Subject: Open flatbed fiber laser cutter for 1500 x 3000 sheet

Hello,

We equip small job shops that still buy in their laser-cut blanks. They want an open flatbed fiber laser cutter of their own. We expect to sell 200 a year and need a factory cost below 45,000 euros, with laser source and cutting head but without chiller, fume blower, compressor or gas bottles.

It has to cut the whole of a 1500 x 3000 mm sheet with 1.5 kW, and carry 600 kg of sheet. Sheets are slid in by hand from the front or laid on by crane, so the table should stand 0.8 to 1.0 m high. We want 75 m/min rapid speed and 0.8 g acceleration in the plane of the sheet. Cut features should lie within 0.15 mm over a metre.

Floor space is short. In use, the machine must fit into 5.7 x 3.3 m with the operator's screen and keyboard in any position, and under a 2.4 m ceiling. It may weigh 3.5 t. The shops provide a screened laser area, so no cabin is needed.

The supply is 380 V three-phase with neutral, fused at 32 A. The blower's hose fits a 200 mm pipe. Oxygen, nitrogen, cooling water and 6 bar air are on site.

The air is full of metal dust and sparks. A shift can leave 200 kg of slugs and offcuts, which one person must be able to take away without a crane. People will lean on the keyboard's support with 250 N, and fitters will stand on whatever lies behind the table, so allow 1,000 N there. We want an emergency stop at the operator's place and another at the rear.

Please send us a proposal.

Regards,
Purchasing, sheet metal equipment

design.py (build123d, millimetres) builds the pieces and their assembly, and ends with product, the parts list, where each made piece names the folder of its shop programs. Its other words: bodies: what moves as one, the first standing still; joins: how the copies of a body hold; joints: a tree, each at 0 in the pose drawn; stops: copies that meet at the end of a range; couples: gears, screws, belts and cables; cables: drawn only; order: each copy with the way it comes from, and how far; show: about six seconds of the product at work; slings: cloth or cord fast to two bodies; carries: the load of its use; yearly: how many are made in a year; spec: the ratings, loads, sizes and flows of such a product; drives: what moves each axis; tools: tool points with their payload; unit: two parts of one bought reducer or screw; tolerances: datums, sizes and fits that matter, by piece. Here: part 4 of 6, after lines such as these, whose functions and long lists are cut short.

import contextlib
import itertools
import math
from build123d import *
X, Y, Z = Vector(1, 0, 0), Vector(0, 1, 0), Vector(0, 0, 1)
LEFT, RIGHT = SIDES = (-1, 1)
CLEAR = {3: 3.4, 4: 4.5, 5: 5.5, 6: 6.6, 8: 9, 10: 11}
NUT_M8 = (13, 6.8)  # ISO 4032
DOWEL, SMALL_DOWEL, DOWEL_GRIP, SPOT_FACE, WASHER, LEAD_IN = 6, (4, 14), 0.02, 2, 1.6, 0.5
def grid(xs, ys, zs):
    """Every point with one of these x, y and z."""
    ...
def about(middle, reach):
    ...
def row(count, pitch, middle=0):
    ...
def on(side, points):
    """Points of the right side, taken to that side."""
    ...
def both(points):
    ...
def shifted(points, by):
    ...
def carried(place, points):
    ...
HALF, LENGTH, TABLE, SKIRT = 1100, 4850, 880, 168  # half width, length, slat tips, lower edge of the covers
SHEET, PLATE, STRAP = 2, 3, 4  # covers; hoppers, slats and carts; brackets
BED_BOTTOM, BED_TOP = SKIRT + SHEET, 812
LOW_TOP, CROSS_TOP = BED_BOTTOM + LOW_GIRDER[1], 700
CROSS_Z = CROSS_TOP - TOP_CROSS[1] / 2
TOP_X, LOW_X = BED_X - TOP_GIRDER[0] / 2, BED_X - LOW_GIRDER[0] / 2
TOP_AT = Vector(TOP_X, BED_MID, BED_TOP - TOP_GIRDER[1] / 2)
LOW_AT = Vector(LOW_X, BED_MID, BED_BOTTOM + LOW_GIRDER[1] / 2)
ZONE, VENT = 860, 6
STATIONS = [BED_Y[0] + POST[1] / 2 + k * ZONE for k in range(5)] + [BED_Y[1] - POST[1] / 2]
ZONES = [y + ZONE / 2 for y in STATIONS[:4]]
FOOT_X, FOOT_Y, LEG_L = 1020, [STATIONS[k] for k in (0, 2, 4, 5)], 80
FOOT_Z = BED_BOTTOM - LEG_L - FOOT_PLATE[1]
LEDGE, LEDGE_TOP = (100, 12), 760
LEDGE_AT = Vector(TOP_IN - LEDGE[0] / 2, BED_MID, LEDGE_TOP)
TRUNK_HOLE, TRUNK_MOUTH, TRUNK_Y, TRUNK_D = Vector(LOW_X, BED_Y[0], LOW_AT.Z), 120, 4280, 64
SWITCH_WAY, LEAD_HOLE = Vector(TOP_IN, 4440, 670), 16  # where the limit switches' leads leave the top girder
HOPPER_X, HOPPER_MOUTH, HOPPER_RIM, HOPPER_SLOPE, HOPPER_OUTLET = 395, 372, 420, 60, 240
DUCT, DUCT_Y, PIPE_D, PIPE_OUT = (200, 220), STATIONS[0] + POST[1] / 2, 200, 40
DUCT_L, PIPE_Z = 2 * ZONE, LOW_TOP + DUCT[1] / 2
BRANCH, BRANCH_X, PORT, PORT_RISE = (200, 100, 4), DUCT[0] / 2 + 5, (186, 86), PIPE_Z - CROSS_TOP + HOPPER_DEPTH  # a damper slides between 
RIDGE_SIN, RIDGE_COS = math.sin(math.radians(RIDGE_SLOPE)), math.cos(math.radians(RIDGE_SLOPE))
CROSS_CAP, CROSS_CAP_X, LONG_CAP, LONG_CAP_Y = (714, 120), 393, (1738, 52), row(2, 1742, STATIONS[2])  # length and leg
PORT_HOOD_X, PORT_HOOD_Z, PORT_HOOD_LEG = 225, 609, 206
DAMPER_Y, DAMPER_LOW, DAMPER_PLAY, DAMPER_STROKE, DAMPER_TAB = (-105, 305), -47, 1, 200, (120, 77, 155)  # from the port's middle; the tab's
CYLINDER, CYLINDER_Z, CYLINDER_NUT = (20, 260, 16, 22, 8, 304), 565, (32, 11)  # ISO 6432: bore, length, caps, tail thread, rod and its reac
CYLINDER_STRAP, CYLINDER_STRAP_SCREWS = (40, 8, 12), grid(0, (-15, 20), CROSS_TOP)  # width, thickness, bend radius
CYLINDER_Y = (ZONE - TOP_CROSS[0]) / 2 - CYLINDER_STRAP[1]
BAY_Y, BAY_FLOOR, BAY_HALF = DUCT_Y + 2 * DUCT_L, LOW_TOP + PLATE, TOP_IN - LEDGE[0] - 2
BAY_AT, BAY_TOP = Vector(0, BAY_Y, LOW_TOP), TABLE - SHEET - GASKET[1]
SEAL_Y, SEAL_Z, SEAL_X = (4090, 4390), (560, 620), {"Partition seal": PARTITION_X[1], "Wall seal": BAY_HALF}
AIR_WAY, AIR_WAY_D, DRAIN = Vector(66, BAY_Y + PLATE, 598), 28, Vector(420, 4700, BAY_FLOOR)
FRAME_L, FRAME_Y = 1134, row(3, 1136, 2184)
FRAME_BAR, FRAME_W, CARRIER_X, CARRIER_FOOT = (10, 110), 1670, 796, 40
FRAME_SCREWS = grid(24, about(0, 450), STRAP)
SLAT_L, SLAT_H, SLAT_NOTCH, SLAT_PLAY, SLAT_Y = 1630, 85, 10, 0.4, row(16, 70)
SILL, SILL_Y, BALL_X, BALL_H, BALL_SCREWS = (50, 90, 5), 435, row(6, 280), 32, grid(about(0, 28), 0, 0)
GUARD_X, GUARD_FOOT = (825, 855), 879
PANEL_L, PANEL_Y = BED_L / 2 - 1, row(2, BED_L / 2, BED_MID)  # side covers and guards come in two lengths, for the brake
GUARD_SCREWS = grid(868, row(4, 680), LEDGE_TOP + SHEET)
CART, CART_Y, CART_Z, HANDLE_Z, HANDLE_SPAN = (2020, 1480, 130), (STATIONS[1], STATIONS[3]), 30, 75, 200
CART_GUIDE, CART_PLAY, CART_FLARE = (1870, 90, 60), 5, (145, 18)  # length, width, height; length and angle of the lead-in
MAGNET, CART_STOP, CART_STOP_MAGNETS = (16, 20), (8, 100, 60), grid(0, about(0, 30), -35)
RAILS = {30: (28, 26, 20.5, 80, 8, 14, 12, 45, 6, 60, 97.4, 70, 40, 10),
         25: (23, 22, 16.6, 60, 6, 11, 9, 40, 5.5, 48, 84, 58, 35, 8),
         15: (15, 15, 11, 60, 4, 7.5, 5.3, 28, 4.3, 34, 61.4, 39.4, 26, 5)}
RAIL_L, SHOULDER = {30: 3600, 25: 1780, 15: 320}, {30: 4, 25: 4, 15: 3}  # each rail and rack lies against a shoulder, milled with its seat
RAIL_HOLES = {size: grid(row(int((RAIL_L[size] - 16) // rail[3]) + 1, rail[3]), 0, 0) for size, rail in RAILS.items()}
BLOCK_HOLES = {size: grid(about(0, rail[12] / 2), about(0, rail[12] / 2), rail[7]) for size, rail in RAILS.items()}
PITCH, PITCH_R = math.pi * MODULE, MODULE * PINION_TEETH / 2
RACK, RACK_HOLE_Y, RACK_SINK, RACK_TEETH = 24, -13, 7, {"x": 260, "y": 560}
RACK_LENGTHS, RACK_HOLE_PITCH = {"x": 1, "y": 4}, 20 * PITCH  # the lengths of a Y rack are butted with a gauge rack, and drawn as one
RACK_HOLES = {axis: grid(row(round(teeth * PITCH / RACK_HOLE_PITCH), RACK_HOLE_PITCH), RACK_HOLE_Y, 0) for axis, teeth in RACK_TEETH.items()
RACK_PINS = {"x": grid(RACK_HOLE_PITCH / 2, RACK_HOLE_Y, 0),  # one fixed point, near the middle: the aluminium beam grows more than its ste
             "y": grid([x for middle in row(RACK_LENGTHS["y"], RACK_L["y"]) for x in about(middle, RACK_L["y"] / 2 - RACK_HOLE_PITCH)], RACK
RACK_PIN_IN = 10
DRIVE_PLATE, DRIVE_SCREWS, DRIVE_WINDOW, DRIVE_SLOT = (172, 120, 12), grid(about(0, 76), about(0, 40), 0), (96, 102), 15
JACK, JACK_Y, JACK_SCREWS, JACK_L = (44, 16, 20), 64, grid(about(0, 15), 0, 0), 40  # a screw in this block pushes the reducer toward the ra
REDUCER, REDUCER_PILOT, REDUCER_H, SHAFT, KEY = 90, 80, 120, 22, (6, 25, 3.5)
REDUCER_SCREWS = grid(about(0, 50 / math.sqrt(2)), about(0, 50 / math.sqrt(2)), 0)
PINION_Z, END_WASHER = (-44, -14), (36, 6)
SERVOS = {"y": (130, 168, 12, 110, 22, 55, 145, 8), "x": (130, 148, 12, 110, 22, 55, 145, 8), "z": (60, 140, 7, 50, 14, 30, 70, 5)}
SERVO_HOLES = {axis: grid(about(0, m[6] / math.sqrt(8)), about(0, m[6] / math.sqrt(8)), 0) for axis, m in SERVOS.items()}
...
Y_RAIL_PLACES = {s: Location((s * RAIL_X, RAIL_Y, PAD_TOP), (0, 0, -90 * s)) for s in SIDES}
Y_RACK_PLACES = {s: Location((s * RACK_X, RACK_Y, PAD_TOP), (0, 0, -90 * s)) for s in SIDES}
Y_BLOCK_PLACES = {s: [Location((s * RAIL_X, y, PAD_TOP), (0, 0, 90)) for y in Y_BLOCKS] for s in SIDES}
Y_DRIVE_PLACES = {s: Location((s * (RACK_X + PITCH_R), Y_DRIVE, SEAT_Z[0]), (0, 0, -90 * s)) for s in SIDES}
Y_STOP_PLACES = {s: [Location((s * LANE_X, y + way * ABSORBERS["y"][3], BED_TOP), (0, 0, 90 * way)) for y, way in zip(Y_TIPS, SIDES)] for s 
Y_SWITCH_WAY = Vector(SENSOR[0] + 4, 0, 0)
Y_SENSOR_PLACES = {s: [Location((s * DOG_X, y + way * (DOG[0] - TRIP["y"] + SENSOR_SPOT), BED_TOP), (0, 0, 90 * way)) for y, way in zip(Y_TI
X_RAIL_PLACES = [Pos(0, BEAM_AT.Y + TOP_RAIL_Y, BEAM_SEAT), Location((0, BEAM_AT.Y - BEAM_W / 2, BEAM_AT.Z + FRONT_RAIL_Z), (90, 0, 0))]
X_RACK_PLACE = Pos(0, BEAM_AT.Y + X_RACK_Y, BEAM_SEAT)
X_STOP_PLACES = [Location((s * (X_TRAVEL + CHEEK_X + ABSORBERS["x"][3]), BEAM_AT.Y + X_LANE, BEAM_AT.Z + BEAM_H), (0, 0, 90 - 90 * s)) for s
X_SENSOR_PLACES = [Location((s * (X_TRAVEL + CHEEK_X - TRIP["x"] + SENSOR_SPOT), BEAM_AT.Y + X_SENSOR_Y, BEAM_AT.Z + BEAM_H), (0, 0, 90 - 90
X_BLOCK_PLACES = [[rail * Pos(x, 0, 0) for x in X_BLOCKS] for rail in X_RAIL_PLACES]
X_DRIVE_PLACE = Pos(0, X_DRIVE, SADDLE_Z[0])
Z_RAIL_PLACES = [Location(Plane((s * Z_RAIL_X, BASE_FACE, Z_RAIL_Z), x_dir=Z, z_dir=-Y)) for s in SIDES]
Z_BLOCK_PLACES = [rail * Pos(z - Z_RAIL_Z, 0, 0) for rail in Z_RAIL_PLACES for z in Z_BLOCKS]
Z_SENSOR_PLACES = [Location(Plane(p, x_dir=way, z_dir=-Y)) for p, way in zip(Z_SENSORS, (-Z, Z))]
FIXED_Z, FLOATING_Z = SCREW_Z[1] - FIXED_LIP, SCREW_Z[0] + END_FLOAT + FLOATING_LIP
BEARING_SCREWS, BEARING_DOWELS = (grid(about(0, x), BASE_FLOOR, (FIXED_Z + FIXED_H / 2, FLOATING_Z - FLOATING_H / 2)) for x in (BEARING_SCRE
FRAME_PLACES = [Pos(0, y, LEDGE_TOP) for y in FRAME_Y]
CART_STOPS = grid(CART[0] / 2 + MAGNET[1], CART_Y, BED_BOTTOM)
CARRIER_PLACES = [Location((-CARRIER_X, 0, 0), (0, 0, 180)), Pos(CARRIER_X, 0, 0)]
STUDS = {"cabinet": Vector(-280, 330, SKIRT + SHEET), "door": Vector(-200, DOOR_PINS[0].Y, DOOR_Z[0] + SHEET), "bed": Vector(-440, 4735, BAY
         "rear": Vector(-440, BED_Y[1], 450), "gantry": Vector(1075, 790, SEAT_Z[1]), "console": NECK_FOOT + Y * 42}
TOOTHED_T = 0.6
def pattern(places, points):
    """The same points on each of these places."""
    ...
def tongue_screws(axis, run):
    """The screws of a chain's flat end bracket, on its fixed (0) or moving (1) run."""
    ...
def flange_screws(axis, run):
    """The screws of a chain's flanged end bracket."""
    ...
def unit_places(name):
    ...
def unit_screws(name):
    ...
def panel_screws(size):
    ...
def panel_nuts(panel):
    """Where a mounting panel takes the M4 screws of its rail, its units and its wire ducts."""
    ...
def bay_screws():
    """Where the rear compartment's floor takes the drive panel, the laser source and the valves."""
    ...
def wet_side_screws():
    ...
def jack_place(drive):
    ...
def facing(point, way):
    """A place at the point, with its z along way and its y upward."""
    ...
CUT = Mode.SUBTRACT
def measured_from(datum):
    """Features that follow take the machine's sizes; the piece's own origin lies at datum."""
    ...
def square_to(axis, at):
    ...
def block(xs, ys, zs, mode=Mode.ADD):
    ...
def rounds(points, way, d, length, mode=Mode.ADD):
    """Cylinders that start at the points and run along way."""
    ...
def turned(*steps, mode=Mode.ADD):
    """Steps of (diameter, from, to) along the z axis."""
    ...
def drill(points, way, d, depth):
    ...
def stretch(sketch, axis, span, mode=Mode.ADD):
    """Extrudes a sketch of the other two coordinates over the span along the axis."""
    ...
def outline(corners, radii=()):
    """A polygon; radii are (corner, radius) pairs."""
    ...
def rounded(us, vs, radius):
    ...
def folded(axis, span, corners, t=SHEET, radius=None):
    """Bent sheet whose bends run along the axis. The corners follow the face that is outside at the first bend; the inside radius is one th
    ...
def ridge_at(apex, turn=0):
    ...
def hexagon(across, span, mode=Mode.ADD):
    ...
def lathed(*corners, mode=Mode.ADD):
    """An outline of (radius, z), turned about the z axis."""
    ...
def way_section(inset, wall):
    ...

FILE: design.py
def skin_section(inset, wall):
    (front, back), (low, skirt, top) = [y - SKIN_AT.Y for y in SKIN_Y], [z - SKIN_AT.Z for z in SKIN_Z]
    front, back, top = front + inset, back - inset, top - inset
    return [(front, low), (front, top), (back, top), (back, skirt), (back - wall, skirt), (back - wall, top - wall), (front + wall, top - wall), (front + wall, low)]


def pleated(axis, section, depth, length, folds):
    with BuildPart() as bellows:
        loft([square_to(axis, k * length / folds / 2) * outline(section(depth * (k % 2), 1.5)) for k in range(2 * folds + 1)], ruled=True)
    return bellows.part

def make_way_bellows(end):
    return pleated("y", way_section, WAY_PLEAT, WAY_L[end], WAY_FOLDS[end])


def make_way_frame(moving):
    thick = WAY_FRAMES[moving]
    with BuildPart() as frame:
        stretch(outline(way_section(0, WAY_PLEAT + 2)), "y", (0, thick))
        if moving:
            block(about(0, WAY_W / 2), (0, thick), (WAY_H, WAY_H + WAY_FLANGE))
        drill(WAY_SEAT_SCREWS if moving else WAY_FIXED_SCREWS, Y, CLEAR[5] if moving else 4, thick)
    return frame.part


def make_beam_bellows(side):
    return pleated("x", skin_section, SKIN_PLEAT, BEAM_L / 2 - CHEEK_X - 2 * PLATE - side * CARRIAGE_X, SKIN_FOLDS)


def make_beam_frame():
    holes = shifted(SKIN_SCREWS, -SKIN_AT)
    with BuildPart() as frame:
        stretch(outline(skin_section(0, SKIN_PLEAT + 2)), "x", (0, PLATE))
        block((0, PLATE), [y - SKIN_AT.Y for y in SKIN_Y], (0, holes[0].Z + 8))
        block((0, PLATE), (SKIN_Y[0] - SKIN_AT.Y, holes[2].Y + 8), (holes[2].Z - 8, SKIN_Z[0] - SKIN_AT.Z))
        drill(holes, X, CLEAR[4], PLATE)
    return frame.part


def make_chain(axis):
    """Side bands and lids of the links, about the middle of the loop."""
    width, height, radius, pitch, fixed, moving = CHAINS[axis]

    def band(half):
        with BuildSketch() as sketch:
            with BuildLine():
                for r in (radius + half, radius - half):
                    Line((fixed, -r), (0, -r))
                    ThreePointArc((0, -r), (-r, 0), (0, r))
                    Line((0, r), (moving, r))
                Line((fixed, -radius - half), (fixed, half - radius))
                Line((moving, radius + half), (moving, radius - half))
            make_face()
        return sketch.sketch

    def along(s):
        turn = min(max((s - fixed) / radius, 0), math.pi)
        straight = max(fixed - s, s - fixed - math.pi * radius, 0)
        return Location((straight - radius * math.sin(turn), -radius * math.cos(turn)), -math.degrees(turn))

    total = fixed + math.pi * radius + moving
    count = round(total / pitch)
    joints = [along(k * total / count) for k in range(1, count)]
    with BuildSketch() as seams:
        with Locations(*joints), Locations((0, height / 2), (0, -height / 2)):
            Rectangle(3, height / 3)
    with BuildSketch() as pivots:
        with Locations(*joints):
            Circle(height / 5)
    with BuildPart() as chain:
        stretch(band(height / 2), "y", about(0, width / 2))
        stretch(band(height / 2 - CHAIN_WALL), "y", about(0, width / 2 - CHAIN_WALL), CUT)
        stretch(seams.sketch, "y", about(0, width), CUT)
        for side in SIDES:
            stretch(pivots.sketch, "y", about(side * width / 2, 0.8), CUT)
        drill([(fixed - CHAIN_PIVOT, -width, -radius), (moving - CHAIN_PIVOT, -width, radius)], Y, CHAIN_PIVOT, 2 * width)
    return chain.part


def make_chain_end(axis, kind):
    """An end bracket: with a flat tongue, with a flange, or with tapped cheeks for the mast."""
    y, z = CHAINS[axis][0] / 2, CHAINS[axis][1] / 2
    along, across, ears = CHAIN_EARS[axis]
    with BuildPart() as end:
        block((0, CHAIN_END), about(0, MAST_HALF - SHEET if kind == "mast" else y), about(0, z))
        if kind == "flange":
            block((CHAIN_END - STRAP, CHAIN_END), about(0, ears + 9), about(0, z))
            drill(grid(CHAIN_END, about(0, ears), 0), -X, CLEAR[5], STRAP)
        block((0, CHAIN_END), about(0, y - STRAP), about(0, z - 3), CUT)
        for side in SIDES:  # its ears snap into the last link
            block((-1.8 * CHAIN_PIVOT, 0), (side * (y - STRAP), side * (y - CHAIN_WALL)), about(0, 0.8 * CHAIN_PIVOT))
            rounds([(-CHAIN_PIVOT, side * (y - CHAIN_WALL), 0)], Y * side, CHAIN_PIVOT, 0.7)
        if kind == "tongue":
            block((CHAIN_END, along + 12), about(0, y), (-z, PLATE - z))
            drill(grid(along, about(0, across), -z), Z, CLEAR[5], PLATE)
        if kind == "mast":
            drill(mast_end_holes(LEFT), Y, 4, 2 * MAST_HALF)
    return end.part


def mast_end_holes(side):
    return [Vector(MAST_Z[1] - p.Z, side * (MAST_HALF - SHEET), NOZZLE.Y - p.Y) for p in MAST_CHAIN_SCREWS]


# ================================================================ electrics and controls
def unit_case(name):
    _, _, length, width, high = UNITS[name]
    block(about(0, length / 2 + UNIT_TAB), about(0, width / 2), (0, SHEET))
    block(about(0, length / 2), about(0, width / 2), (0, high))
    drill(unit_screws(name), Z, CLEAR[4], SHEET)
    return length, width, high


def grooves(count, pitch, size, at):
    """A row of cooling slots along x."""
    with Locations(*grid(row(count, pitch, at[0]), at[1], at[2])):
        Box(*size, mode=CUT)


def make_servo_drive(name):
    with BuildPart() as drive:
        length, width, high = unit_case(name)
        grooves(12, 12, (6, width - 12, 50), (0, 8, 32))
        block((length / 2 - 22, length / 2 - 6), about(0, width / 2 - 8), (high - 2, high), CUT)  # display
        for x, y in DRIVE_SOCKETS:
            block(about(x, 12), about(y, 7), (high, high + SOCKET_RISE))
    return drive.part


def make_boxed_unit(name, slots_across):
    with BuildPart() as unit:
        length, width, high = unit_case(name)
        if slots_across:
            grooves(slots_across, 9, (4, width - 20, 6), (0, 0, high))
        for x in about(0, length / 2 - 9):  # terminals and sockets
            block(about(x, 6), about(0, width / 2 - 8), (high, high + SOCKET_RISE))
    return unit.part


def make_din_rail(name):
    with BuildPart() as rail:
        folded("x", about(0, DIN_L[name] / 2), [(-17.5, 7.5), (-12.5, 7.5), (-12.5, 1), (12.5, 1), (12.5, 7.5), (17.5, 7.5)], 1, 0.8)  # EN 60715
        drill(DIN_SCREWS[name], Z, CLEAR[4], 1)
    return rail.part


def make_din_unit(name):
    width, poles, deep = DIN_UNITS[name][2:]
    with BuildPart() as unit:
        block(about(0, width / 2), about(0, DIN_REACH), (4.5, deep - 20))
        block(about(0, width / 2), about(0, 22), (deep - 20, deep))
        drill(grid(row(poles, width / poles), about(0, 32), deep - 20), -Z, min(7, width / poles - 2), 8)
        block(about(0, width), about(0, 17.6), (6.45, 7.5), CUT)
        block(about(0, width), about(0, 17), (0, 7.5), CUT)
    return unit.part


def make_wire_duct():
    width, length, high = WIRE_DUCT
    with BuildPart() as duct:
        block(about(0, width / 2), about(0, length / 2), (0, high))
        block(about(0, width / 2 - 1.5), about(0, length), (1.5, high), CUT)
        with Locations(*grid(0, row(22, 25), high)):
            Box(2 * width, 10, 2 * high - 24, mode=CUT)
        drill(WIRE_DUCT_SCREWS, Z, CLEAR[4], 2)
    return duct.part


def make_laser_source():
    x, y, high = SOURCE[0] / 2, SOURCE[1] / 2, SOURCE[2]
    with BuildPart() as source:
        stretch(rounded(about(0, x), about(0, y), 6), "z", (0, high))
        block(about(0, x + 22), about(0, y - 30), (0, PLATE))
        grooves(20, 16, (8, 300, 3), (0, -80, high))
        rounds(SOURCE_PORTS, Z, 22, SOCKET_RISE)
        rounds([FIBER_OUTLET], -Y, 22, FIBER_OUTLET.Y - y)
        drill(SOURCE_SCREWS, Z, CLEAR[5], PLATE)
    return source.part


def make_gas_valves():
    x, y, high = VALVES[0] / 2, VALVES[1] / 2, VALVES[2]
    with BuildPart() as valves:
        block(about(0, x + 20), about(0, y), (0, PLATE))
        block(about(0, x), about(0, y), (0, high))
        rounds(VALVE_COILS, -Z, 32, VALVE_COILS[0].Z - high)
        rounds([*VALVE_PORTS, VALVE_SOCKET], -Z, 16, VALVE_PORTS[0].Z - high)
        drill(VALVE_SCREWS, Z, CLEAR[5], PLATE)
    return valves.part


def make_air_valves():
    x, y, high = AIR_VALVES[0] / 2, AIR_VALVES[1] / 2, AIR_VALVES[2]
    with BuildPart() as valves:
        block(about(0, x), about(0, y + 20), (0, PLATE))
        block(about(0, x), about(0, y), (0, high))
        rounds([*AIR_OUTLETS, AIR_INLET, AIR_SOCKET], -Z, 11, AIR_INLET.Z - high)
        drill(AIR_VALVE_SCREWS, Z, CLEAR[5], PLATE)
    return valves.part


def make_filter_fan(rotor=True):
    """Without its rotor it is an outlet filter."""
    inner, depth = FAN_CUT / 2 - 1, FAN_DEPTH if rotor else 25
    with BuildPart() as fan:
        stretch(rounded(about(0, FAN / 2), about(0, FAN / 2), 8), "z", (0, 8))
        stretch(rounded(about(0, inner), about(0, inner), 4), "z", (-depth, 0))
        turned((150, -depth, 3), mode=CUT)
        with Locations(*grid(0, row(12, 14), 8)):
            Box(2 * inner - 6, 7, 10, mode=CUT)
        if rotor:
            turned((50, -FAN_DEPTH, -25))
            with Locations((0, 0, -45)), PolarLocations(50, 5), Locations(Rot(35, 0, 0)):
                Box(56, 40, 2)
        drill(FAN_SCREWS, Z, CLEAR[4], 8)
    return fan.part


def make_isolator(part):
    with BuildPart() as isolator:
        if part == "plate":
            stretch(rounded(about(0, 32), about(0, 32), 4), "z", (0, 6))
            drill(ISOLATOR_SCREWS, Z, CLEAR[4], 6)
            turned((8.2, 0, 6), mode=CUT)
        elif part == "knob":
            turned((8, -12, 6.1), (36, 6.1, 13))
            stretch(rounded(about(0, 6), about(0, 24), 4), "z", (13, 28))
        else:
            stretch(rounded(about(0, 30), about(0, 30), 4), "z", (-ISOLATOR_DEPTH, -SHEET))
            drill(shifted(ISOLATOR_SCREWS, -Z * SHEET), -Z, 4, 12)
            turned((8.2, -14, 0), mode=CUT)
    return isolator.part


def make_button(mushroom=False):
    with BuildPart() as button:
        turned((22, -14, 0), (29.5, 0, 11 if mushroom else 4), (21, 4, 20 if mushroom else 5))
        if mushroom:
            lathed((0, 20), (20, 20), (20, 32), (14, 39), (0, 39))
    return button.part


def make_contact_block():
    with BuildPart() as contacts:
        turned((29, -16, -SHEET))
        block(about(0, 15), about(0, 19), (-CONTACT_DEPTH, -16))
        turned((22, -15, 0), mode=CUT)
    return contacts.part


def make_bulkhead_fitting(d, bore):
    """A gland or a push-in union, seated on z = 0."""
    with BuildPart() as fitting:
        turned((d, -UNION_DEPTH, 0), (d + 2, 6, 0.8 * d + 6))
        hexagon(d + 6, (0, 6))
        turned((bore, -UNION_DEPTH, 2 * d), mode=CUT)
    return fitting.part


def make_grommet(hole, wall, bore):
    """Without a bore it is closed by a membrane."""
    with BuildPart() as grommet:
        turned((hole + 4, 0, 2), (hole, -wall, 0), (hole + 1, -wall - 2, -wall))
        turned((bore or hole - 5, -wall - 2, 2 if bore else 1), mode=CUT)
    return grommet.part


def make_clamp_grommet():
    """Its split insert grips the three cables that leave the arm."""
    wall = POST_PLATE[1] + DESK_T + NECK_T
    with BuildPart() as grommet:
        turned((DESK_WAY + 4, 0, 2), (DESK_WAY, -wall, 0), (DESK_WAY + 1, -wall - 2, -wall))
        for x, y, d in ARM_CABLES[1:]:
            drill([(x, y, 2)], -Z, d, wall + 4)
    return grommet.part


def make_cable_seal(name):
    """A split rubber block in a wall of the rear compartment, pierced for each cable and hose that crosses it."""
    x = SEAL_X[name]
    with BuildPart() as seal, measured_from((x, SEAL_Y[0], SEAL_Z[0])):
        for out, span in ((0.5, (x, x + 2)), (0, (x - PLATE, x)), (3, (x - PLATE - 8, x - PLATE))):
            stretch(rounded((SEAL_Y[0] - out, SEAL_Y[1] + out), (SEAL_Z[0] - out, SEAL_Z[1] + out), 6 + out), "x", span)
        for lead in CABLES:
            points = [point for body, point, _ in lead["through"] if body == "frame"]
            for a, b in zip(points, points[1:]):
                if (a.X - x) * (b.X - x) < 0 and SEAL_Y[0] < a.Y < SEAL_Y[1] and SEAL_Z[0] < a.Z < SEAL_Z[1]:
                    drill([(x + 2, a.Y, a.Z)], -X, lead["d"], 20)
    return seal.part


def make_edge_trim(opening, radius):
    """A rubber channel round an opening in the sheet under z = 0."""
    with BuildPart() as trim:
        for out, span, mode in ((2, (0, 1.5), Mode.ADD), (0, (-SHEET, 0), Mode.ADD), (0.5, (-SHEET - 1.5, -SHEET), Mode.ADD), (-1.5, about(0, 2 * SHEET), CUT)):
            stretch(rounded(*(about(0, (high - low) / 2 + out) for low, high in opening), radius + out), "z", span, mode)
    return trim.part


def make_monitor():
    x, y, thick = MONITOR[0] / 2, MONITOR[1] / 2, MONITOR[2]
    with BuildPart() as monitor:
        stretch(rounded(about(0, x), about(0, y), 6), "z", (thick - 18, thick))
        stretch(rounded(about(0, x - 40), about(0, y - 60), 20), "z", (0, thick - 18))
        block(about(0, x - BEZEL), about(0, y - BEZEL), (thick - 2, thick), CUT)
        drill(VESA, Z, 4, 10)
    return monitor.part


def make_screen():
    with BuildPart() as screen:
        block(about(0, MONITOR[0] / 2 - BEZEL - 1.5), about(0, MONITOR[1] / 2 - BEZEL - 1.5), (MONITOR[2] - 2, MONITOR[2] - 1))
    return screen.part


def make_keyboard():
    with BuildPart() as keyboard:
        stretch(rounded(about(0, 143), about(0, 60), 6), "z", (0, 12))
        with Locations(*grid(row(14, 19), row(5, 21), 14)):
            Box(16, 17, 4)
    return keyboard.part


def make_mouse():
    with BuildPart() as mouse:
        stretch(rounded(about(0, 29), about(0, 48), 26), "z", (0, 30))
        fillet(mouse.edges().group_by(Axis.Z)[-1], 20)
    return mouse.part


# ================================================================ where each copy goes, in the order of assembly
PLACES, BODIES, JOINS, STEPS, FASTENERS = {}, {"frame": []}, [], [[]], {}
HEADS = {"Cap": "ISO4762", "Button": "ISO7380", "Sunk": "ISO10642"}
ON_CARRIAGE = Pos(CARRIAGE_X, 0, 0)


def fit(piece, places, body="frame"):
    """Places copies of a piece on a body, and gives their names."""
    names = []
    for place in places if isinstance(places, list) else [places]:
        PLACES.setdefault(piece, []).append(place if isinstance(place, Location) else Pos(place))
        names.append(f"{piece}-{len(PLACES[piece])}")
    BODIES.setdefault(body, []).extend(names)
    return names


def bring(names, way, travel=300):
    """One step: these copies come in from that way, or along a path of several moves."""
    STEPS[-1].append({"put": names, "path": way} if isinstance(way, list) else {"put": names, "from": way, "travel": travel})
    return names


def put(piece, places, way=Z, body="frame", travel=300):
    return bring(fit(piece, places, body), way, travel)


@contextlib.contextmanager
def on_the_bench(name, way=Z, travel=600):
    """What is put within is built aside, and then brought in as one."""
    STEPS.append([])
    yield
    steps = STEPS.pop()
    STEPS[-1].append({"group": name, "steps": steps})
    bring(["@" + name], way, travel)


def screw(head, d, length, points, way, body="frame", path=None):
    """Screws whose heads bear at the points and whose shanks point along way. Those of rails, racks and moving links are set with thread lock."""
    piece = f"{head} screw M{d}x{length}"
    FASTENERS[piece] = f"{HEADS[head]} M{d}x{length}"
    return put(piece, [facing(p, -way) for p in points], path or -way, body, length + 5)


def washer_screws(length, points, body):
    put("Washer M8", points, Z, body, 10)
    screw("Cap", 8, length, shifted(points, Z * WASHER), -Z, body)


def join(how, firsts, seconds):
    """Joins the copies pair by pair; a single copy is joined to each of the others."""
    count = max(len(firsts), len(seconds))
    JOINS.extend([firsts[k * len(firsts) // count], seconds[k * len(seconds) // count], how] for k in range(count))


def clinch(sheet, points, way, depth=SHEET, body="frame", d=5, path=None):
    """Presses nuts into the sheet's far face, which lies that deep behind the points."""
    join("press", put(f"Clinch nut M{d}", [facing(p + way * depth, way) for p in points], path or way, body, 10), sheet)


def earth_stud(seat, way=Z, sheet=SHEET):
    """A screw through the sheet, with a toothed washer and a nut that take an earth wire's ring terminal."""
    put("Earth stud", facing(seat - way * sheet, -way), -way, travel=20)
    put("Toothed washer", facing(seat, way), way, travel=20)
    put("Nut M5", facing(seat + way * TOOTHED_T, way), way, travel=20)


def earth_screw(body):
    put("Toothed washer", STUDS[body], Z, body, 20)
    put("Earth screw", STUDS[body] + Z * TOOTHED_T, Z, body, 20)


def mirrored(side, point):
    return on(side, [Vector(point)])[0]


def hand(piece, side):
    return f"{piece} {'left' if side == LEFT else 'right'}"


def turned_over(side, point):
    """A plate drawn for the right side serves the left one upside down."""
    return Location(mirrored(side, point), (0, 90 - 90 * side, 0))


def on_carriage(points):
    return carried(ON_CARRIAGE, points)


def weld_bed():
    """MAG welds, in a jig. The bed is stress-relieved before its pads are milled and its threads are cut."""
    ends = [Location((0, STATIONS[0], 0)), Location((0, STATIONS[-1], 0), (0, 0, 180))]
    lows = [put(hand("Low girder", s), mirrored(s, LOW_AT))[0] for s in SIDES]
    low_cross = put("Low cross member", grid(0, STATIONS[1:-1], LOW_AT.Z)) + put("Low end member", [Pos(Z * LOW_AT.Z) * end for end in ends])
    posts, roofs = {}, {}
    for side, girder in zip(SIDES, lows):
        legs = put("Leg", grid(side * FOOT_X, FOOT_Y, BED_BOTTOM - LEG_L), -Z)
        join("weld", put("Foot plate", grid(side * FOOT_X, FOOT_Y, FOOT_Z), -Z), legs)
        posts[side] = put("Front post", Vector(side * LOW_X, STATIONS[0], LOW_TOP)) + put("Post", [Location(p, (0, 0, 180)) for p in grid(side * LOW_X, STATIONS[1:], LOW_TOP)])
        roofs[side] = put("Cart roof", Location((0, STATIONS[2], LOW_TOP), (0, 0, 90 - 90 * side)), travel=400)
        join("weld", low_cross + legs + posts[side] + roofs[side], [girder])
        join("weld", low_cross[:5], roofs[side])
    guides = put("Cart guide", [Location((0, y + way * (CART[1] / 2 + CART_PLAY), BED_BOTTOM), (0, 0, 90 - 90 * way)) for y in CART_Y for way in SIDES], -Z)
    join("weld", guides, [low_cross[k] for k in (4, 1, 1, 3)])
    join("weld", put("Cart stop", CART_STOPS, -Z), lows[1:])
    lengths = grid(0, (DUCT_Y, DUCT_Y + DUCT_L), PIPE_Z)
    floors, ducts = ([put("Fume duct", Location(p, (0, turn, 0)))[0] for p in lengths] for turn in (180, 0))
    join("weld", floors, low_cross[:4])
    join("weld", ducts, floors)
    join("weld", put("Duct cap", Vector(0, DUCT_Y, LOW_TOP), -Y), ducts[:1])
    tops = [put(hand("Top girder", s), mirrored(s, TOP_AT))[0] for s in SIDES]
    cross = put("Top end member", Pos(Z * CROSS_Z) * ends[0]) + put("Top cross member", grid(0, STATIONS[1:-1], CROSS_Z))
    for side, k in itertools.product(SIDES, range(len(ZONES))):
        turn = 90 - 90 * side
        with on_the_bench(hand(f"hopper {k + 1}", side)):
            hopper = put("Hopper", Location((side * HOPPER_X, ZONES[k], CROSS_TOP), (0, 0, turn)))
            join("weld", put("Fume branch", Location((side * BRANCH_X, ZONES[k], PIPE_Z), (0, 0, turn)), -X * side), hopper)
            join("weld", put("Port hood", ridge_at((0, ZONES[k], PORT_HOOD_Z), turn)), hopper)
        join("weld", cross[k:k + 2] + roofs[side], hopper)
        if k:  # the cap's legs lie on the bends of two rims
            bend = 2 * PLATE
            reach = ZONE / 2 - HOPPER_MOUTH - (bend - PLATE) * math.tan(math.radians(HOPPER_SLOPE / 2))
            apex = CROSS_TOP + PLATE - bend + (reach * RIDGE_SIN + bend + SHEET) / RIDGE_COS
            join("weld", put("Cross cap", ridge_at((side * CROSS_CAP_X, STATIONS[k], apex))), before + hopper)
        before = hopper
    tray = put("Bay tray", BAY_AT, travel=700)
    join("weld", tray, [cross[-1], low_cross[-1], ducts[1]])
    join("weld", put("Exhaust pipe", Vector(0, BAY_Y + PLATE, PIPE_Z), Y), tray)
    ledges = [put("Ledge", turned_over(s, LEDGE_AT - Z * LEDGE[1] * (s == LEFT)))[0] for s in SIDES]
    join("weld", ledges, tops)
    walls = [put(piece, BAY_AT, travel=700)[0] for piece in ("Bay wall left", "Partition", "Bay wall right")]
    join("weld", walls, tray)
    rear = put("Top end member", Pos(Z * CROSS_Z) * ends[1], Y)
    join("weld", walls, rear)
    for side, girder in zip(SIDES, tops):
        join("weld", posts[side] + cross + rear, [girder])
    join("weld", put("Loading sill", Vector(0, SILL_Y, LEDGE_TOP + SILL[1] / 2)), ledges)
    for piece, places, xs in (("Rail pad", Y_RAIL_PLACES, row(RAIL_L[30] // RAIL_PAD_L, RAIL_PAD_L)), ("Rack pad", Y_RACK_PLACES, row(RACK_LENGTHS["y"], RACK_PAD_L))):
        for side, girder in zip(SIDES, tops):
            lengths = [put(piece, places[side] * Pos(x, 0, 0))[0] for x in xs]
            join("weld", lengths, [girder])
            join("weld", lengths[1:], lengths[:-1])
    join("weld", put("Arm pad", ARM_AT, X), [lows[1], posts[RIGHT][0]])


def equip_bed():
    """What goes onto the machined and painted bed."""
    clinch(["Bay tray-1"], bay_screws(), -Z, PLATE)
    for sheet, points in (("Bay tray", both(LID_FRONT_SCREWS)), ("Partition", both(LID_INNER_SCREWS)), *((hand("Bay wall", s), on(s, LID_OUTER_SCREWS)) for s in SIDES)):
        clinch([sheet + "-1"], points, -Z, TABLE - BAY_TOP + PLATE)
    earth_stud(STUDS["bed"], sheet=PLATE)
    put("Trunk grommet", Vector(LOW_X, TRUNK_Y, LOW_TOP), travel=30)
    put("Air grommet", facing(AIR_WAY, Y), Y, travel=30)
    for name, x in SEAL_X.items():
        put(name, Vector(x, SEAL_Y[0], SEAL_Z[0]), -X, travel=30)
    for side in SIDES:
        put("Lead grommet", facing(Vector(side * (BAY_HALF - PLATE), SWITCH_WAY.Y, SWITCH_WAY.Z), -X * side), -X * side, travel=20)
        put("Girder grommet", facing(mirrored(side, SWITCH_WAY), -X * side), -X * side, travel=30)
    magnets = pattern([Pos(p) for p in CART_STOPS], CART_STOP_MAGNETS)
    put("Pot magnet", [facing(p, -X) for p in magnets], -Z, travel=100)
    screw("Button", 4, 12, shifted(magnets, X * CART_STOP[0]), -X)
    for k, foot in enumerate(both(grid(FOOT_X, FOOT_Y, 0))):
        with on_the_bench(f"foot {k + 1}", -Z, 100):
            put("Levelling foot", foot)
            put("Foot nut", foot + Z * (FOOT_Z - 21.5), travel=120)
    dampers = [fit("Damper", Vector(0, y, PIPE_Z), f"damper {k + 1}") for k, y in enumerate(ZONES)]
    for damper, y in zip(dampers[::-1], ZONES[::-1]):  # they slide on from the front
        bring(damper, -Y, y + DAMPER_Y[1])
    for k, y in enumerate(ZONES):
        body, tail, station = f"damper {k + 1}", facing(Vector(0, y + CYLINDER_Y, CYLINDER_Z), -Y), Vector(0, STATIONS[k + 1], 0)
        with on_the_bench(f"damper cylinder {k + 1}", [Z * 35, -Y * 50, Z * 400]):
            put("Cylinder strap", station + Z * CROSS_TOP)
            bring(fit("Damper cylinder", tail) + fit("Cylinder rod", tail, body), -Y)
            put("Cylinder nut", tail * Pos(0, 0, -CYLINDER_STRAP[1] - CYLINDER_NUT[1]), Y, travel=30)
            for face in (DAMPER_TAB[1] + SHEET + NUT_M8[1], DAMPER_TAB[1]):
                put("Nut M8", facing(Vector(0, y + face, CYLINDER_Z), -Y), -Y, body, 30)
        screw("Button", 6, 16, shifted(CYLINDER_STRAP_SCREWS, station + Z * CYLINDER_STRAP[1]), -Z)
    members = ["Top end member-1", *(f"Top cross member-{k + 1}" for k in range(len(ZONES)))]
    for k, (y, path) in enumerate(zip(LONG_CAP_Y, ([Z * 10, Y * 60, Z * 300], [Z * 100, -Y * 30, Z * 300]))):  # they lift off over the cylinders
        join("rests", put("Long cap", ridge_at((0, y, CROSS_TOP + LONG_CAP[1] * RIDGE_SIN + SHEET * RIDGE_COS), 90), path), members[2 * k:2 * k + 3])


def lay_rails(piece, size, places, body):
    put(piece, places, places[0].z_axis.direction, body)
    screw("Cap", RAILS[size][4], {30: 25, 25: 25, 15: 20}[size], pattern(places, shifted(RAIL_HOLES[size], Z * (RAILS[size][1] - RAILS[size][6]))), -places[0].z_axis.direction, body)


def lay_racks(piece, axis, places, seats, body):
    """A rack is screwed down against its shoulder. Its pilot holes are then drilled on into the seat, reamed and pinned."""
    put(piece, places, Z, body)
    screw("Cap", 6, {"y": 25, "x": 30}[axis], pattern(places, shifted(RACK_HOLES[axis], Z * (RACK - RACK_SINK))), -Z, body)
    join("press", put("Dowel 6x30", pattern(places, shifted(RACK_PINS[axis], -Z * RACK_PIN_IN)), Z, body, 40), seats)


def fit_switches(places, body):
    up = places[0].z_axis.direction
    put("Limit switch", places, up, body, 60)
    screw("Cap", 3, 20, pattern(places, shifted(SENSOR_SCREWS, Z * (SENSOR[2] - 4))), -up, body)


def fit_stops(axis, places, body):
    for k, place in enumerate(places):
        away, tip = place.x_axis.direction, place * Location((-ABSORBERS[axis][3], 0, STOP_AXIS), (0, 90, 0))
        with on_the_bench(f"{axis} stop {k + 1}"):
            put("Stop block", place, Z, body)
            bring(fit(f"{axis.upper()} absorber", tip, body) + fit(f"{axis.upper()} absorber rod", tip, body), -away, 100)
            put("Absorber nut", tip * Pos(0, 0, ABSORBERS[axis][3] - ABSORBER_NUT[1]), -away, body, 150)
    screw("Cap", 8, 40, pattern(places, shifted(STOP_SCREWS, Z * (STOP[2] - STOP_SINK))), -Z, body)


def fit_dog(place, wall, body):
    way = place.x_axis.direction
    put("Switch dog", place, way, body, 30)
    screw("Button", 4, 16, carried(place, shifted(DOG_SCREWS, -X * wall)), way, body)


def fit_distributor(point, way, body):
    place = facing(point, way)
    put("Oil distributor", place, way, body, 40)
    screw("Cap", 4, 25, carried(place, shifted(DISTRIBUTOR_SCREWS, Z * DISTRIBUTOR[2])), -way, body)


def small_dowels(points, out, seat):
    join("press", put("Dowel 4x14", [facing(p - out * SMALL_DOWEL[1] / 2, out) for p in points], out, "carriage", 30), seat)


def fit_rack_drive(name, axis, place, rack, body):
    """Plate, reducer, pinion and servo. The pinion is turned so that its teeth lie in the rack's gaps."""
    run = (place.position - rack.position).dot(rack.x_axis.direction)
    meshed = place * Rot(0, 0, -math.degrees(run / PITCH_R))
    motor, pinion, rotor = place * Pos(0, 0, REDUCER_H), f"{name} pinion", f"{name} rotor"
    put("Drive plate", place, -Z, body)
    washer_screws(30, carried(place, shifted(DRIVE_SCREWS, Z * SEAT_T)), body)
    jack, away = jack_place(place), place.y_axis.direction
    put("Jack block", jack, Z, body, 60)
    screw("Cap", 6, 30, carried(jack, shifted(JACK_SCREWS, Z * JACK[2])), -Z, body)
    output, sun = fit("Reducer output", meshed, pinion), fit("Reducer input", place, rotor)
    bring(fit("Reducer housing", place, body) + output + sun, Z)
    screw("Cap", 6, 16, carried(place, shifted(REDUCER_SCREWS, Z * (6.5 - DRIVE_PLATE[2]))), Z, body)
    put("Key", meshed, meshed.y_axis.direction, pinion, 20)
    put("Pinion", meshed, -Z, pinion, 60)
    end = place.position + Z * (PINION_Z[0] - END_WASHER[1])
    put("End washer", end, -Z, pinion, 20)
    screw("Sunk", 6, 20, [end], Z, pinion)
    shaft = fit(f"{axis.upper()} servo rotor", motor, rotor)
    bring(fit(f"{axis.upper()} servo", motor, body) + shaft, Z)
    screw("Cap", 8, 25, carried(motor, shifted(SERVO_HOLES[axis], Z * SERVOS[axis][2])), -Z, body)
    join("clamp", sun, shaft)
    middle = jack.position + Z * JACK[2] / 2
    put("Nut M8", facing(middle + away * JACK[1] / 2, away), away, body, 20)
    screw("Cap", 8, JACK_L, [middle + away * (REDUCER / 2 - 1 + JACK_L - JACK_Y)], -away, body)


def build_table():
    for k, frame in enumerate(FRAME_PLACES):
        with on_the_bench(f"slat frame {k + 1}"):
            carriers = put("Slat carrier", [frame * place for place in CARRIER_PLACES]) + put("Middle carrier", frame)
            for side in SIDES:
                join("weld", put("Frame bar", frame * Pos(0, side * (FRAME_L - FRAME_BAR[0]) / 2, 0), Y * side), carriers)
        screw("Cap", 8, 16, pattern([frame * place for place in CARRIER_PLACES], FRAME_SCREWS), -Z)
        slats = put("Slat", carried(frame, grid(0, SLAT_Y, TABLE - LEDGE_TOP)))
        for carrier in carriers[:2]:
            join("rests", slats, [carrier])
    balls = grid(BALL_X, SILL_Y, LEDGE_TOP + SILL[1])
    put("Ball transfer", balls)
    screw("Button", 5, 10, pattern([Pos(p + Z * 2) for p in balls], BALL_SCREWS), -Z)

def build_gantry():
    lay_rails("Y rail", 30, list(Y_RAIL_PLACES.values()), "frame")
    lay_racks("Y rack", "y", list(Y_RACK_PLACES.values()), [f"Rack pad-{k + 1}" for k in range(len(PLACES["Rack pad"]))], "frame")
    for k in (1, 0):
        put("Y block", [Y_BLOCK_PLACES[s][k] for s in SIDES], [Y * (RAIL_Y - RAIL_L[30] / 2 - 60 - Y_BLOCKS[k]), Z * 300], "gantry")
    switches = Y_SENSOR_PLACES[LEFT] + Y_SENSOR_PLACES[RIGHT]
    fit_switches(switches, "frame")
    put("Girder grommet", pattern(switches, [Y_SWITCH_WAY]), travel=30)
    fit_stops("y", Y_STOP_PLACES[LEFT] + Y_STOP_PLACES[RIGHT], "frame")
    for side in SIDES:
        with on_the_bench(hand("end seat", side)):
            base = put(hand("Seat base", side), mirrored(side, SEAT_AT), body="gantry")
            riser = put("Seat riser", mirrored(side, (*RISER_AT, SEAT_Z[1])), body="gantry")
            join("weld", riser, base + put("Seat top", mirrored(side, (RISER_AT[0], BEAM_AT.Y, BEAM_AT.Z)), body="gantry"))
            for y, way in zip(STRIKE_Y, (Y, -Y)):
                join("weld", put("Striker", Location((side * WAY_MID, y + way.Y * STRIKER_T / 2, WAY_BOTTOM), (0, 0, 90 - 90 * side)), -way, "gantry"), base)
            join("weld", put("Cover stay", on(side, grid(SEAT_X[1] - COVER_STAY[0] / 2, COVER_SCREW_Y[side][:2], SEAT_Z[1])), body="gantry"), base)
            for y, way in zip(STRIKE_Y, SIDES):
                fit_dog(Location((side * DOG_X, y, STRIKE_Z), (0, 0, 90 * way)), STRIKER_T, "gantry")
            if side == RIGHT:
                earth_screw("gantry")
            fit_rack_drive(hand("y", side), "y", Y_DRIVE_PLACES[side], Y_RACK_PLACES[side], "gantry")
        washer_screws(30, shifted(pattern(Y_BLOCK_PLACES[side], BLOCK_HOLES[30]), Z * SEAT_T), "gantry")
    with on_the_bench("chain shelf"):
        clinch(put("Chain shelf", Vector(SHELF_X[1], SHELF_Y[0], SEAT_Z[1]), body="gantry"), tongue_screws("y", 1), -Z, STRAP, "gantry")
    screw("Cap", 8, 20, SHELF_SCREWS, -Z, "gantry")
    put("Beam", BEAM_AT, body="gantry")
    join("press", put("Dowel 6x30", both([BEAM_AT + BEAM_DOWEL + Z * (BEAM_LIP[1] - 30)]), Z, "gantry", 35), ["Seat top-1", "Seat top-2"])
    screw("Cap", 8, 25, both(shifted(BEAM_SCREWS, BEAM_AT + Z * BEAM_LIP[1])), -Z, "gantry")
    lay_racks("X rack", "x", [X_RACK_PLACE], ["Beam-1"], "gantry")
    for rail, blocks in zip(X_RAIL_PLACES, X_BLOCK_PLACES):
        lay_rails("X rail", 25, [rail], "gantry")
        for side, place in zip(SIDES, blocks):
            put("X block", ON_CARRIAGE * place, X * side, "carriage", 1200)
    fit_switches(X_SENSOR_PLACES, "gantry")
    fit_stops("x", X_STOP_PLACES, "gantry")
    for side in SIDES:
        with on_the_bench(hand("beam end plate", side), X * side, 60):
            plate = put("Beam end plate", mirrored(side, BEAM_AT + X * BEAM_L / 2) - X * PLATE * (side == LEFT), Z, "gantry")
            clinch(plate, on(side, shifted(SKIN_SCREWS, X * BEAM_L / 2)), X * side, PLATE, "gantry", 4)
        screw("Cap", 6, 16, on(side, shifted(BEAM_END_SCREWS, BEAM_AT + X * PLATE)), -X * side, "gantry")
        put("Lead grommet", facing(mirrored(side, X_SWITCH_WAY), X * side), X * side, "gantry", 20)
        put("Beam grommet", facing(mirrored(side, CORE_WAY), X * side), X * side, "gantry", 20)
    put("Oil pump", PUMP_AT, Y, "gantry")
    screw("Cap", 6, 12, shifted(PUMP_SCREWS, PUMP_AT + Y * 3), -Y, "gantry")
    fit_distributor(BEAM_DISTRIBUTOR, Y, "gantry")


def build_carriage():
    body, axis = "carriage", Vector(CARRIAGE_X, SCREW_Y, 0)
    with on_the_bench("saddle with its drive"):
        saddle = put("Saddle", ON_CARRIAGE * Pos(CARRIAGE_AT), body=body)
        fit_rack_drive("x", "x", ON_CARRIAGE * X_DRIVE_PLACE, X_RACK_PLACE, body)
    screw("Cap", 6, 25, on_carriage(shifted(pattern(X_BLOCK_PLACES[0], BLOCK_HOLES[25]), Z * (SADDLE_T - SPOT_FACE))), -Z, body)
    put("Pinion guard", ON_CARRIAGE * Pos(CARRIAGE_AT), Y, body, 60)
    screw("Button", 5, 10, on_carriage(PINION_GUARD_SCREWS), -Y, body)
    base = put("Z base", ON_CARRIAGE * Pos(CARRIAGE_AT), -Y, body)
    small_dowels(on_carriage(BEARING_DOWELS), -Y, base)
    floor = Y * (BASE_FLOOR - SADDLE_Y[0])
    screw("Cap", 8, 30, on_carriage(shifted(BASE_SCREWS, floor + Y * 8.5)), Y, body)
    screw("Cap", 6, 25, on_carriage(shifted(pattern(X_BLOCK_PLACES[1], BLOCK_HOLES[25]), floor + Y * SPOT_FACE)), Y, body)
    join("press", put("Dowel 6x24", [facing(p - Y * 10, Y) for p in on_carriage(BASE_DOWELS)], -Y, body, 40), saddle)  # reamed together once Z stands square to X
    for side in SIDES:
        with on_the_bench(hand("cheek", side), X * side, 100):
            put(hand("Cheek", side), ON_CARRIAGE * Pos(CARRIAGE_AT), X * side, body)
            fit_dog(ON_CARRIAGE * Location(mirrored(side, X_DOG_AT), (0, 0, 90 + 90 * side)), CHEEK_T, body)
            if side == LEFT:
                fit_distributor(CHEEK_DISTRIBUTOR + X * CARRIAGE_X, X, body)
        screw("Sunk", 6, 20, on_carriage(on(side, CHEEK_BASE_SCREWS + CHEEK_SADDLE_SCREWS)), -X * side, body)
    lay_rails("Z rail", 15, [ON_CARRIAGE * place for place in Z_RAIL_PLACES], body)
    for k in (0, 1):
        put("Z block", [ON_CARRIAGE * place for place in Z_BLOCK_PLACES[k::2]], Z, "slide")
    fit_switches([ON_CARRIAGE * place for place in Z_SENSOR_PLACES], body)
    with on_the_bench("ball screw in its bearings", -Y):
        shaft = fit("Ball screw", axis + Z * SCREW_Z[1], "screw")
        bring(shaft + fit("Ball nut", axis + Z * NUT_Z, "slide"), Z)
        put("Nut bracket", axis + Z * NUT_Z, -Z, "slide")
        screw("Cap", 5, 20, shifted(NUT_SCREWS, axis + Z * (NUT_Z + NUT[4])), -Z, "slide")
        buffers = put("Z buffer", Location(axis + Z * FIXED_Z, (180, 0, 0)), Z, body) + put("Z buffer", axis + Z * FLOATING_Z, -Z, body)
        join("glue", buffers, put("Fixed block", axis + Z * FIXED_Z, Z, body) + put("Floating block", Location(axis + Z * FLOATING_Z, (0, 180, 0)), -Z, body))
        for piece, z, way in (("Thrust bearing", SCREW_Z[1], Z), ("Thrust bearing", SCREW_Z[1] + FIXED_BEARING[2], Z), ("End bearing", SCREW_Z[0] - FLOATING_BEARING[2], -Z)):
            inner = fit(piece + " inner", axis + Z * z, "screw")
            bring(inner + fit(piece + " outer", axis + Z * z, body), way, 80)
            join("press", inner, shaft)  # the journals are k5, as sold
        join("snap", put("Circlip", axis + Z * (SCREW_Z[0] - FLOATING_BEARING[2] - 1), -Z, "screw", 30), shaft)
        rings = axis + Z * (SCREW_Z[1] + 2 * FIXED_BEARING[2])
        put("Bearing retainer", rings, Z, body)
        screw("Cap", 4, 12, shifted(RETAINER_SCREWS, rings + Z * STRAP), -Z, body)
        put("Lock nut", rings, Z, "screw", 60)
        coupling = put("Coupling", axis + Z * COUPLING_Z[0], Z, "screw")
    screw("Cap", 5, 50, on_carriage(shifted(BEARING_SCREWS, Y * (5.5 - BEARING_BLOCK[1]))), Y, body)
    motor = axis + Z * (BASE_Z[1] + MOTOR_BRACKET[2])
    put("Motor bracket", axis + Z * BASE_Z[1], Z, body)
    screw("Cap", 6, 25, shifted(MOTOR_BRACKET_SCREWS, motor - Z * 6.5), -Z, body)
    small_dowels(shifted(MOTOR_BRACKET_DOWELS, axis + Z * BASE_Z[1]), Z, base)  # reamed together once the pilot bore runs true to the screw
    rotor = fit("Z servo rotor", motor, "screw")
    bring(fit("Z servo", motor, body) + rotor, Z)
    join("clamp", coupling, shaft + rotor)
    screw("Cap", 5, 20, shifted(SERVO_HOLES["z"], motor + Z * SERVOS["z"][2]), -Z, body)
    put("Z slide", ON_CARRIAGE * Pos(SLIDE_AT), -Y, "slide")
    front = Y * (SLIDE_Y[0] - SLIDE_Y[1])
    screw("Cap", 4, 12, on_carriage(shifted(pattern(Z_BLOCK_PLACES, BLOCK_HOLES[15]), front + Y * 7)), Y, "slide")
    screw("Cap", 6, 20, shifted(NUT_BRACKET_SCREWS, axis + Z * NUT_Z + front + Y * 6.5), Y, "slide")
    put("Grease nipple", [facing(p, -Y) for p in on_carriage(NIPPLES)], -Y, "slide", 20)
    bring([name for piece in HEAD_PARTS for name in fit(piece, TIP, "focus" if piece.startswith("Focus") else "slide")], -Y)
    screw("Cap", 6, 16, shifted(HEAD_SCREWS, TIP - Y * 6), Y, "slide")
    put("Chain mast", ON_CARRIAGE * Pos(SLIDE_AT), -Y, "slide")
    screw("Button", 5, 10, on_carriage(MAST_SCREWS), Y, "slide")


def fit_units(panel, place):
    """A mounting panel with its rail and its units."""
    up = place.z_axis.direction
    plate = put(f"{panel.title()} panel", place)
    clinch(plate, carried(place, panel_nuts(panel)), -up, d=4)
    rail = put(f"{panel.title()} rail", place * Pos(DIN_AT[panel]), up, travel=60)
    screw("Button", 4, 6, carried(place, shifted(DIN_SCREWS[panel], DIN_AT[panel] + Z)), -up)
    for piece, (where, xs, *_) in DIN_UNITS.items():
        if where == panel:
            join("snap", put(piece, [place * Pos(DIN_AT[panel] + X * x) for x in xs], up, travel=150), rail)
    for piece, spec in UNITS.items():
        if spec[0] == panel:
            places = [place * p for p in unit_places(piece)]
            put(piece, places, up, travel=200)
            screw("Button", 4, 6, pattern(places, shifted(unit_screws(piece), Z * SHEET)), -up)
    return plate


def fit_fans(places, sheets, piece="Filter fan"):
    for place, sheet in zip(places, sheets):
        clinch([sheet], carried(place, FAN_SCREWS), -place.z_axis.direction, d=4)
        put(piece, place, place.z_axis.direction, travel=100)
        screw("Button", 4, 12, carried(place, shifted(FAN_SCREWS, Z * 8)), -place.z_axis.direction)


def fit_through(front, back, places, body="frame", behind=0, path=None):
    """A panel part: its front from outside, its nut or contacts from inside."""
    out = places[0].z_axis.direction
    put(front, places, out, body, 50)
    put(back, [place * Pos(0, 0, -behind) for place in places], path or -out, body, 40)


def build_cabinet():
    with on_the_bench("cabinet", -Y):
        floor = put("Cabinet floor", CABINET_AT)
        back = put("Cabinet back", CABINET_AT, Y)
        clinch(back, carried(MAINS_PLACE, panel_screws(MAINS_PANEL)), Y)
        clinch(back, TOP_SCREWS[1::2], -Z, PLATE + SHEET, d=3)
        ends = [put(hand("Cabinet end", s), CABINET_AT + X * HALF * s, X * s)[0] for s in SIDES]
        sill = put("Cabinet sill", Vector(0, 0, DOOR_Z[0]), -Y)
        join("weld", floor, back + ends + sill)
        join("weld", back, ends)
        pockets = put("Way pocket", both([Vector(WAY_MID, POCKET_Y, BED_TOP)]))
        join("weld", pockets, back)
        join("weld", pockets, ends)
        with on_the_bench("header", -Y, 300):
            header = put("Cabinet header", Vector(0, 0, DOOR_Z[1] + DOOR_GAP), -Y)
            clinch(header, TOP_SCREWS[::2], -Z, PLATE + SHEET, d=3, path=[-Z * 10, Y * 60])
        join("weld", header, ends)
        put("Pot magnet", [facing(p, -Y) for p in DOOR_MAGNETS], -Y, travel=40)
        screw("Button", 4, 6, shifted(DOOR_MAGNETS, Y * SHEET), -Y, path=[Y * 60, Z * 300])
        earth_stud(STUDS["cabinet"])
        fit_fans([facing(p, X * s) for s, p in SIDE_FANS.items()], ends)  # the left one blows in, the right one out
    screw("Button", 6, 10, BACK_SCREWS, Y)
    put("Cabinet grommet", facing(TRUNK_HOLE - Y * SHEET, -Y), -Y, travel=20)
    with on_the_bench("mains panel", -Y):
        fit_units("mains", MAINS_PLACE)
        earth_stud(EARTH_AT, -Y)
    screw("Button", 5, 8, carried(MAINS_PLACE, shifted(panel_screws(MAINS_PANEL), Z * SHEET)), Y)
    isolator = facing(ISOLATOR, -X)
    put("Isolator", isolator, [X * 320, Z * 300])
    bring(fit("Isolator plate", isolator) + fit("Isolator knob", isolator, "isolator"), -X, 40)
    screw("Button", 4, 16, carried(isolator, shifted(ISOLATOR_SCREWS, Z * 6)), X)
    fit_through("Push button", "Contact block", [facing(p, X) for p in BUTTONS], path=[-X * 320, Z * 300])
    fit_through("Mains gland", "Gland nut", [facing(GLAND, -Z)], behind=SHEET + 6)


def build_bay():
    with on_the_bench("drive panel", Z, 700):
        plate = fit_units("drive", DRIVE_PLACE)
        ducts, holes = [DRIVE_PLACE * Pos(x, 0, 0) for x in WIRE_DUCT_X], carried(DRIVE_PLACE, shifted(BOARD_HOLES, BOARD_AT))
        put("Wire duct", ducts)
        screw("Button", 4, 6, pattern(ducts, shifted(WIRE_DUCT_SCREWS, Z * 1.5)), -Z)
        clinch(plate, holes, -Z, d=3)
        put("Standoff", holes, travel=20)
        put("Terminal board", DRIVE_PLACE * Pos(BOARD_AT + Z * STANDOFF))
        screw("Cap", 3, 6, shifted(holes, Z * (STANDOFF + BOARD[2])), -Z)
    put("Laser source", SOURCE_AT, travel=700)
    put("Gas valves", VALVES_AT, travel=700)
    put("Air valves", AIR_VALVES_AT, travel=700)
    screw("Button", 5, 8, carried(DRIVE_PLACE, shifted(panel_screws(DRIVE_PANEL), Z * SHEET)) + shifted(wet_side_screws(), Z * PLATE), -Z)
    with on_the_bench("rear cover", Y):
        cover = put("Rear cover", REAR_AT, Y)
        clinch(cover, both(LID_REAR_SCREWS), -Z, TABLE - BAY_TOP + SHEET)
        earth_stud(STUDS["rear"], -Y)
        fit_fans([facing(p, Y) for p in REAR_FANS], cover * 2)  # both blow in, so that dust stays out; the wet side breathes out round the exhaust pipe and through its drain
        fit_fans([facing(REAR_OUTLET, Y)], cover, "Outlet filter")
        for piece, (xs, thread, _) in UNIONS.items():
            fit_through(piece, f"Union nut M{thread}", [facing(p, Y) for p in grid(xs, LENGTH, UNION_Z)], behind=SHEET + 6)
        fit_through("Stop button", "Stop contacts", [facing(REAR_STOP, Y)])
    screw("Button", 6, 10, REAR_SCREWS, -Y)


def cover_bed():
    hung = TROUGH_SCREWS + CONDUIT_LOW_SCREWS + CONDUIT_TOP_SCREWS
    for half, y in zip(("front", "rear"), PANEL_Y):
        put(f"Side cover {half} left", Vector(-HALF, y, SKIRT), -X)
        with on_the_bench(f"{half} side cover", X):
            clinch(put(f"Side cover {half} right", Vector(HALF, y, SKIRT)), [p for p in hung if abs(p.Y - y) < PANEL_L / 2], -X, 2 * SHEET)
    for z, way in ((BED_TOP + SHEET, -Z), (SKIRT, Z)):
        screw("Button", 6, 10, both(pattern([Pos(0, y, z) for y in PANEL_Y], SIDE_SCREWS)), way)
    put("Blanking grommet", facing(SERVICE_HOLE, X), X, travel=20)
    put("Bay edge trim", facing(Vector(HALF, *(sum(span) / 2 for span in BAY_WINDOW)), X), X, travel=20)
    with on_the_bench("trough", X):
        clinch(put("Chain trough", TROUGH_AT), tongue_screws("y", 0), -Z)
    with on_the_bench("conduit", X):
        join("weld", put("Conduit", TROUGH_AT), put("Conduit top", TROUGH_AT))
    screw("Button", 5, 8, hung, -X)
    for side in SIDES:
        put("Guard", [Location((side * GUARD_X[1], y, LEDGE_TOP), (0, 0, 90 - 90 * side)) for y in PANEL_Y])
    screw("Button", 5, 10, both(pattern([Pos(0, y, 0) for y in PANEL_Y], GUARD_SCREWS)), -Z)


SLINGS = []


def hang(piece, place, ends, bodies, how, way, goes_with):
    """A bellows or a chain, fast to an end piece on each of two bodies; it folds or rolls between them."""
    middle = fit(piece, place, bodies[goes_with])
    frames = [fit(*end, body)[0] for end, body in zip(ends, bodies)]
    join(how, middle, frames)
    bring(middle + frames, way)
    SLINGS.append([*middle, *bodies])


def cover_gantry():
    for side in SIDES:
        x = side * WAY_MID
        for end, way in enumerate((Y, -Y)):
            wall, seat = (Location((x, y, WAY_BOTTOM), (0, 0, 180 * end)) for y in (WAY_ENDS[end], STRIKE_Y[end] - way.Y * WAY_FRAMES[1]))
            hang(("Front", "Rear")[end] + " way bellows", wall * Pos(0, WAY_FRAMES[0], 0), [("Way end frame", wall), ("Way seat frame", seat)], ("frame", "gantry"), "glue", [Z * 70, X * 400 * side], end)
            screw("Button", 5, 10, carried(seat, WAY_SEAT_SCREWS), way, "gantry")
            screw("Button", 4, 8, carried(wall, shifted(WAY_FIXED_SCREWS, -Y * SHEET)), way)
    for side in SIDES:
        outer, inner = side * (BEAM_L / 2 - PLATE), CARRIAGE_X + side * CHEEK_X
        frames = [("Beam bellows frame", SKIN_AT + X * (x - PLATE * (side == LEFT))) for x in (outer, inner)]
        hang(hand("Beam bellows", side), SKIN_AT + X * min(outer, inner + side * PLATE), frames, ("gantry", "carriage"), "glue", [-Y * 3, Z * 600], 1)
        screw("Button", 4, 8, shifted(SKIN_SCREWS, X * outer), X * side, "gantry")
        screw("Button", 4, 8, shifted(SKIN_SCREWS, X * (inner + side * PLATE)), -X * side, "carriage")
    arms = grid(TRAY_ARM_X, PUMP_AT.Y, TRAY_AT.Z)
    with on_the_bench("tray on its arms", Y):
        tray = put("Cable tray", TRAY_AT, Z, "gantry")
        clinch(tray, tongue_screws("x", 0), -Z, body="gantry")
        clinch(tray, TRAY_LID_SCREWS, -Y, 2 * SHEET, "gantry")
        join("weld", put("Tray arm", arms, -Z, "gantry"), tray)
        put("Tray edge trim", Vector(sum(TRAY_WINDOW[0]) / 2, TRAY_MID, TRAY_AT.Z + SHEET), Z, "gantry", 80)
    screw("Cap", 6, 16, pattern([Pos(p + Y * STRAP) for p in arms], TRAY_ARM_SCREWS), -Y, "gantry")
    put("Tray lid", TRAY_AT, Z, "gantry")
    screw("Button", 5, 8, TRAY_LID_SCREWS, -Y, "gantry")
    put("Cable hatch", SEAT_AT, X, "gantry")
    screw("Button", 5, 10, HATCH_SCREWS, -X, "gantry")
    for side in SIDES:
        with on_the_bench(hand("hood", side), [-X * side * 3, Y * 500]):
            clinch(put(hand("Motor hood", side), mirrored(side, SEAT_AT), Z, "gantry"), on(side, COVER_TOP_SCREWS), -X * side, 2 * SHEET, "gantry")
        screw("Button", 5, 10, on(side, HOOD_SCREWS), X * side, "gantry")
        cover = put(hand("End cover", side), mirrored(side, SEAT_AT), [X * side * 12, Z * 600], "gantry")
        screw("Button", 5, 10, on(side, COVER_SCREWS[side] + COVER_STAY_SCREWS[side] + COVER_TOP_SCREWS), -X * side, "gantry")
        join("glue", put("End insert", Location((side * sum(COVER_X) / 2, COVER_Y[0] - PLATE / 2, END_INSERT[3]), (0, 0, 90 - 90 * side)), -Y, "gantry"), cover)
    place = ON_CARRIAGE * Pos(HOUSE_AT)
    with on_the_bench("carriage cover", Z, 800):
        left = put("Carriage side left", place, -X, "carriage")
        top = put("Carriage top", place, Z, "carriage", 400)
        join("weld", top, left + put("Cover lug", on_carriage(shifted(LUG_SCREWS, -X * SHEET)), -Z, "carriage", 40))
        clinch(left, flange_screws("x", 1), X, body="carriage")
        clinch(top, flange_screws("z", 0), -Z, body="carriage")
    screw("Button", 5, 10, on_carriage(on(LEFT, HOUSE_SCREWS)), X, "carriage")
    join("glue", put("Front insert", Vector(CARRIAGE_X, HOUSE_Y[0], HOUSE_Z[2] - 3), -Y, "carriage"), left)
    bring(fit("Fiber plug", TIP, "slide") + fit("Plug ring", TIP, "slide"), Z, 500)  # it comes down the mast; the chains' lids open for the fiber
    for axis, ends, bodies, way in (("y", ("tongue", "tongue"), ("frame", "gantry"), [Z * 60, X * 300]), ("x", ("tongue", "flange"), ("gantry", "carriage"), [Z * 54, Y * 400]), ("z", ("flange", "mast"), ("carriage", "slide"), Z)):
        place, (_, _, radius, _, *runs) = CHAIN_PLACES[axis], CHAINS[axis]
        hang(f"{axis.upper()} chain", place, [(f"{axis.upper()} chain {kind}", place * Pos(runs[k], 0, (2 * k - 1) * radius)) for k, kind in enumerate(ends)], bodies, "snap", way, int(axis == "y"))
        for k, kind in enumerate(ends):
            if kind == "tongue":
                screw("Button", 5, 8 + 2 * k, shifted(tongue_screws(axis, k), Z * PLATE), -Z, bodies[k])
            elif kind == "flange":
                screw("Button", 5, 8, shifted(flange_screws(axis, k), place.x_axis.direction * -STRAP), place.x_axis.direction, bodies[k])
    for side in SIDES:
        screw("Button", 4, 8, on_carriage(on(side, MAST_CHAIN_SCREWS)), -X * side, "slide")
    put("Carriage side right", ON_CARRIAGE * Pos(HOUSE_AT), X, "carriage")
    screw("Button", 5, 10, on_carriage(HOUSE_SCREWS + LUG_SCREWS), -X, "carriage")
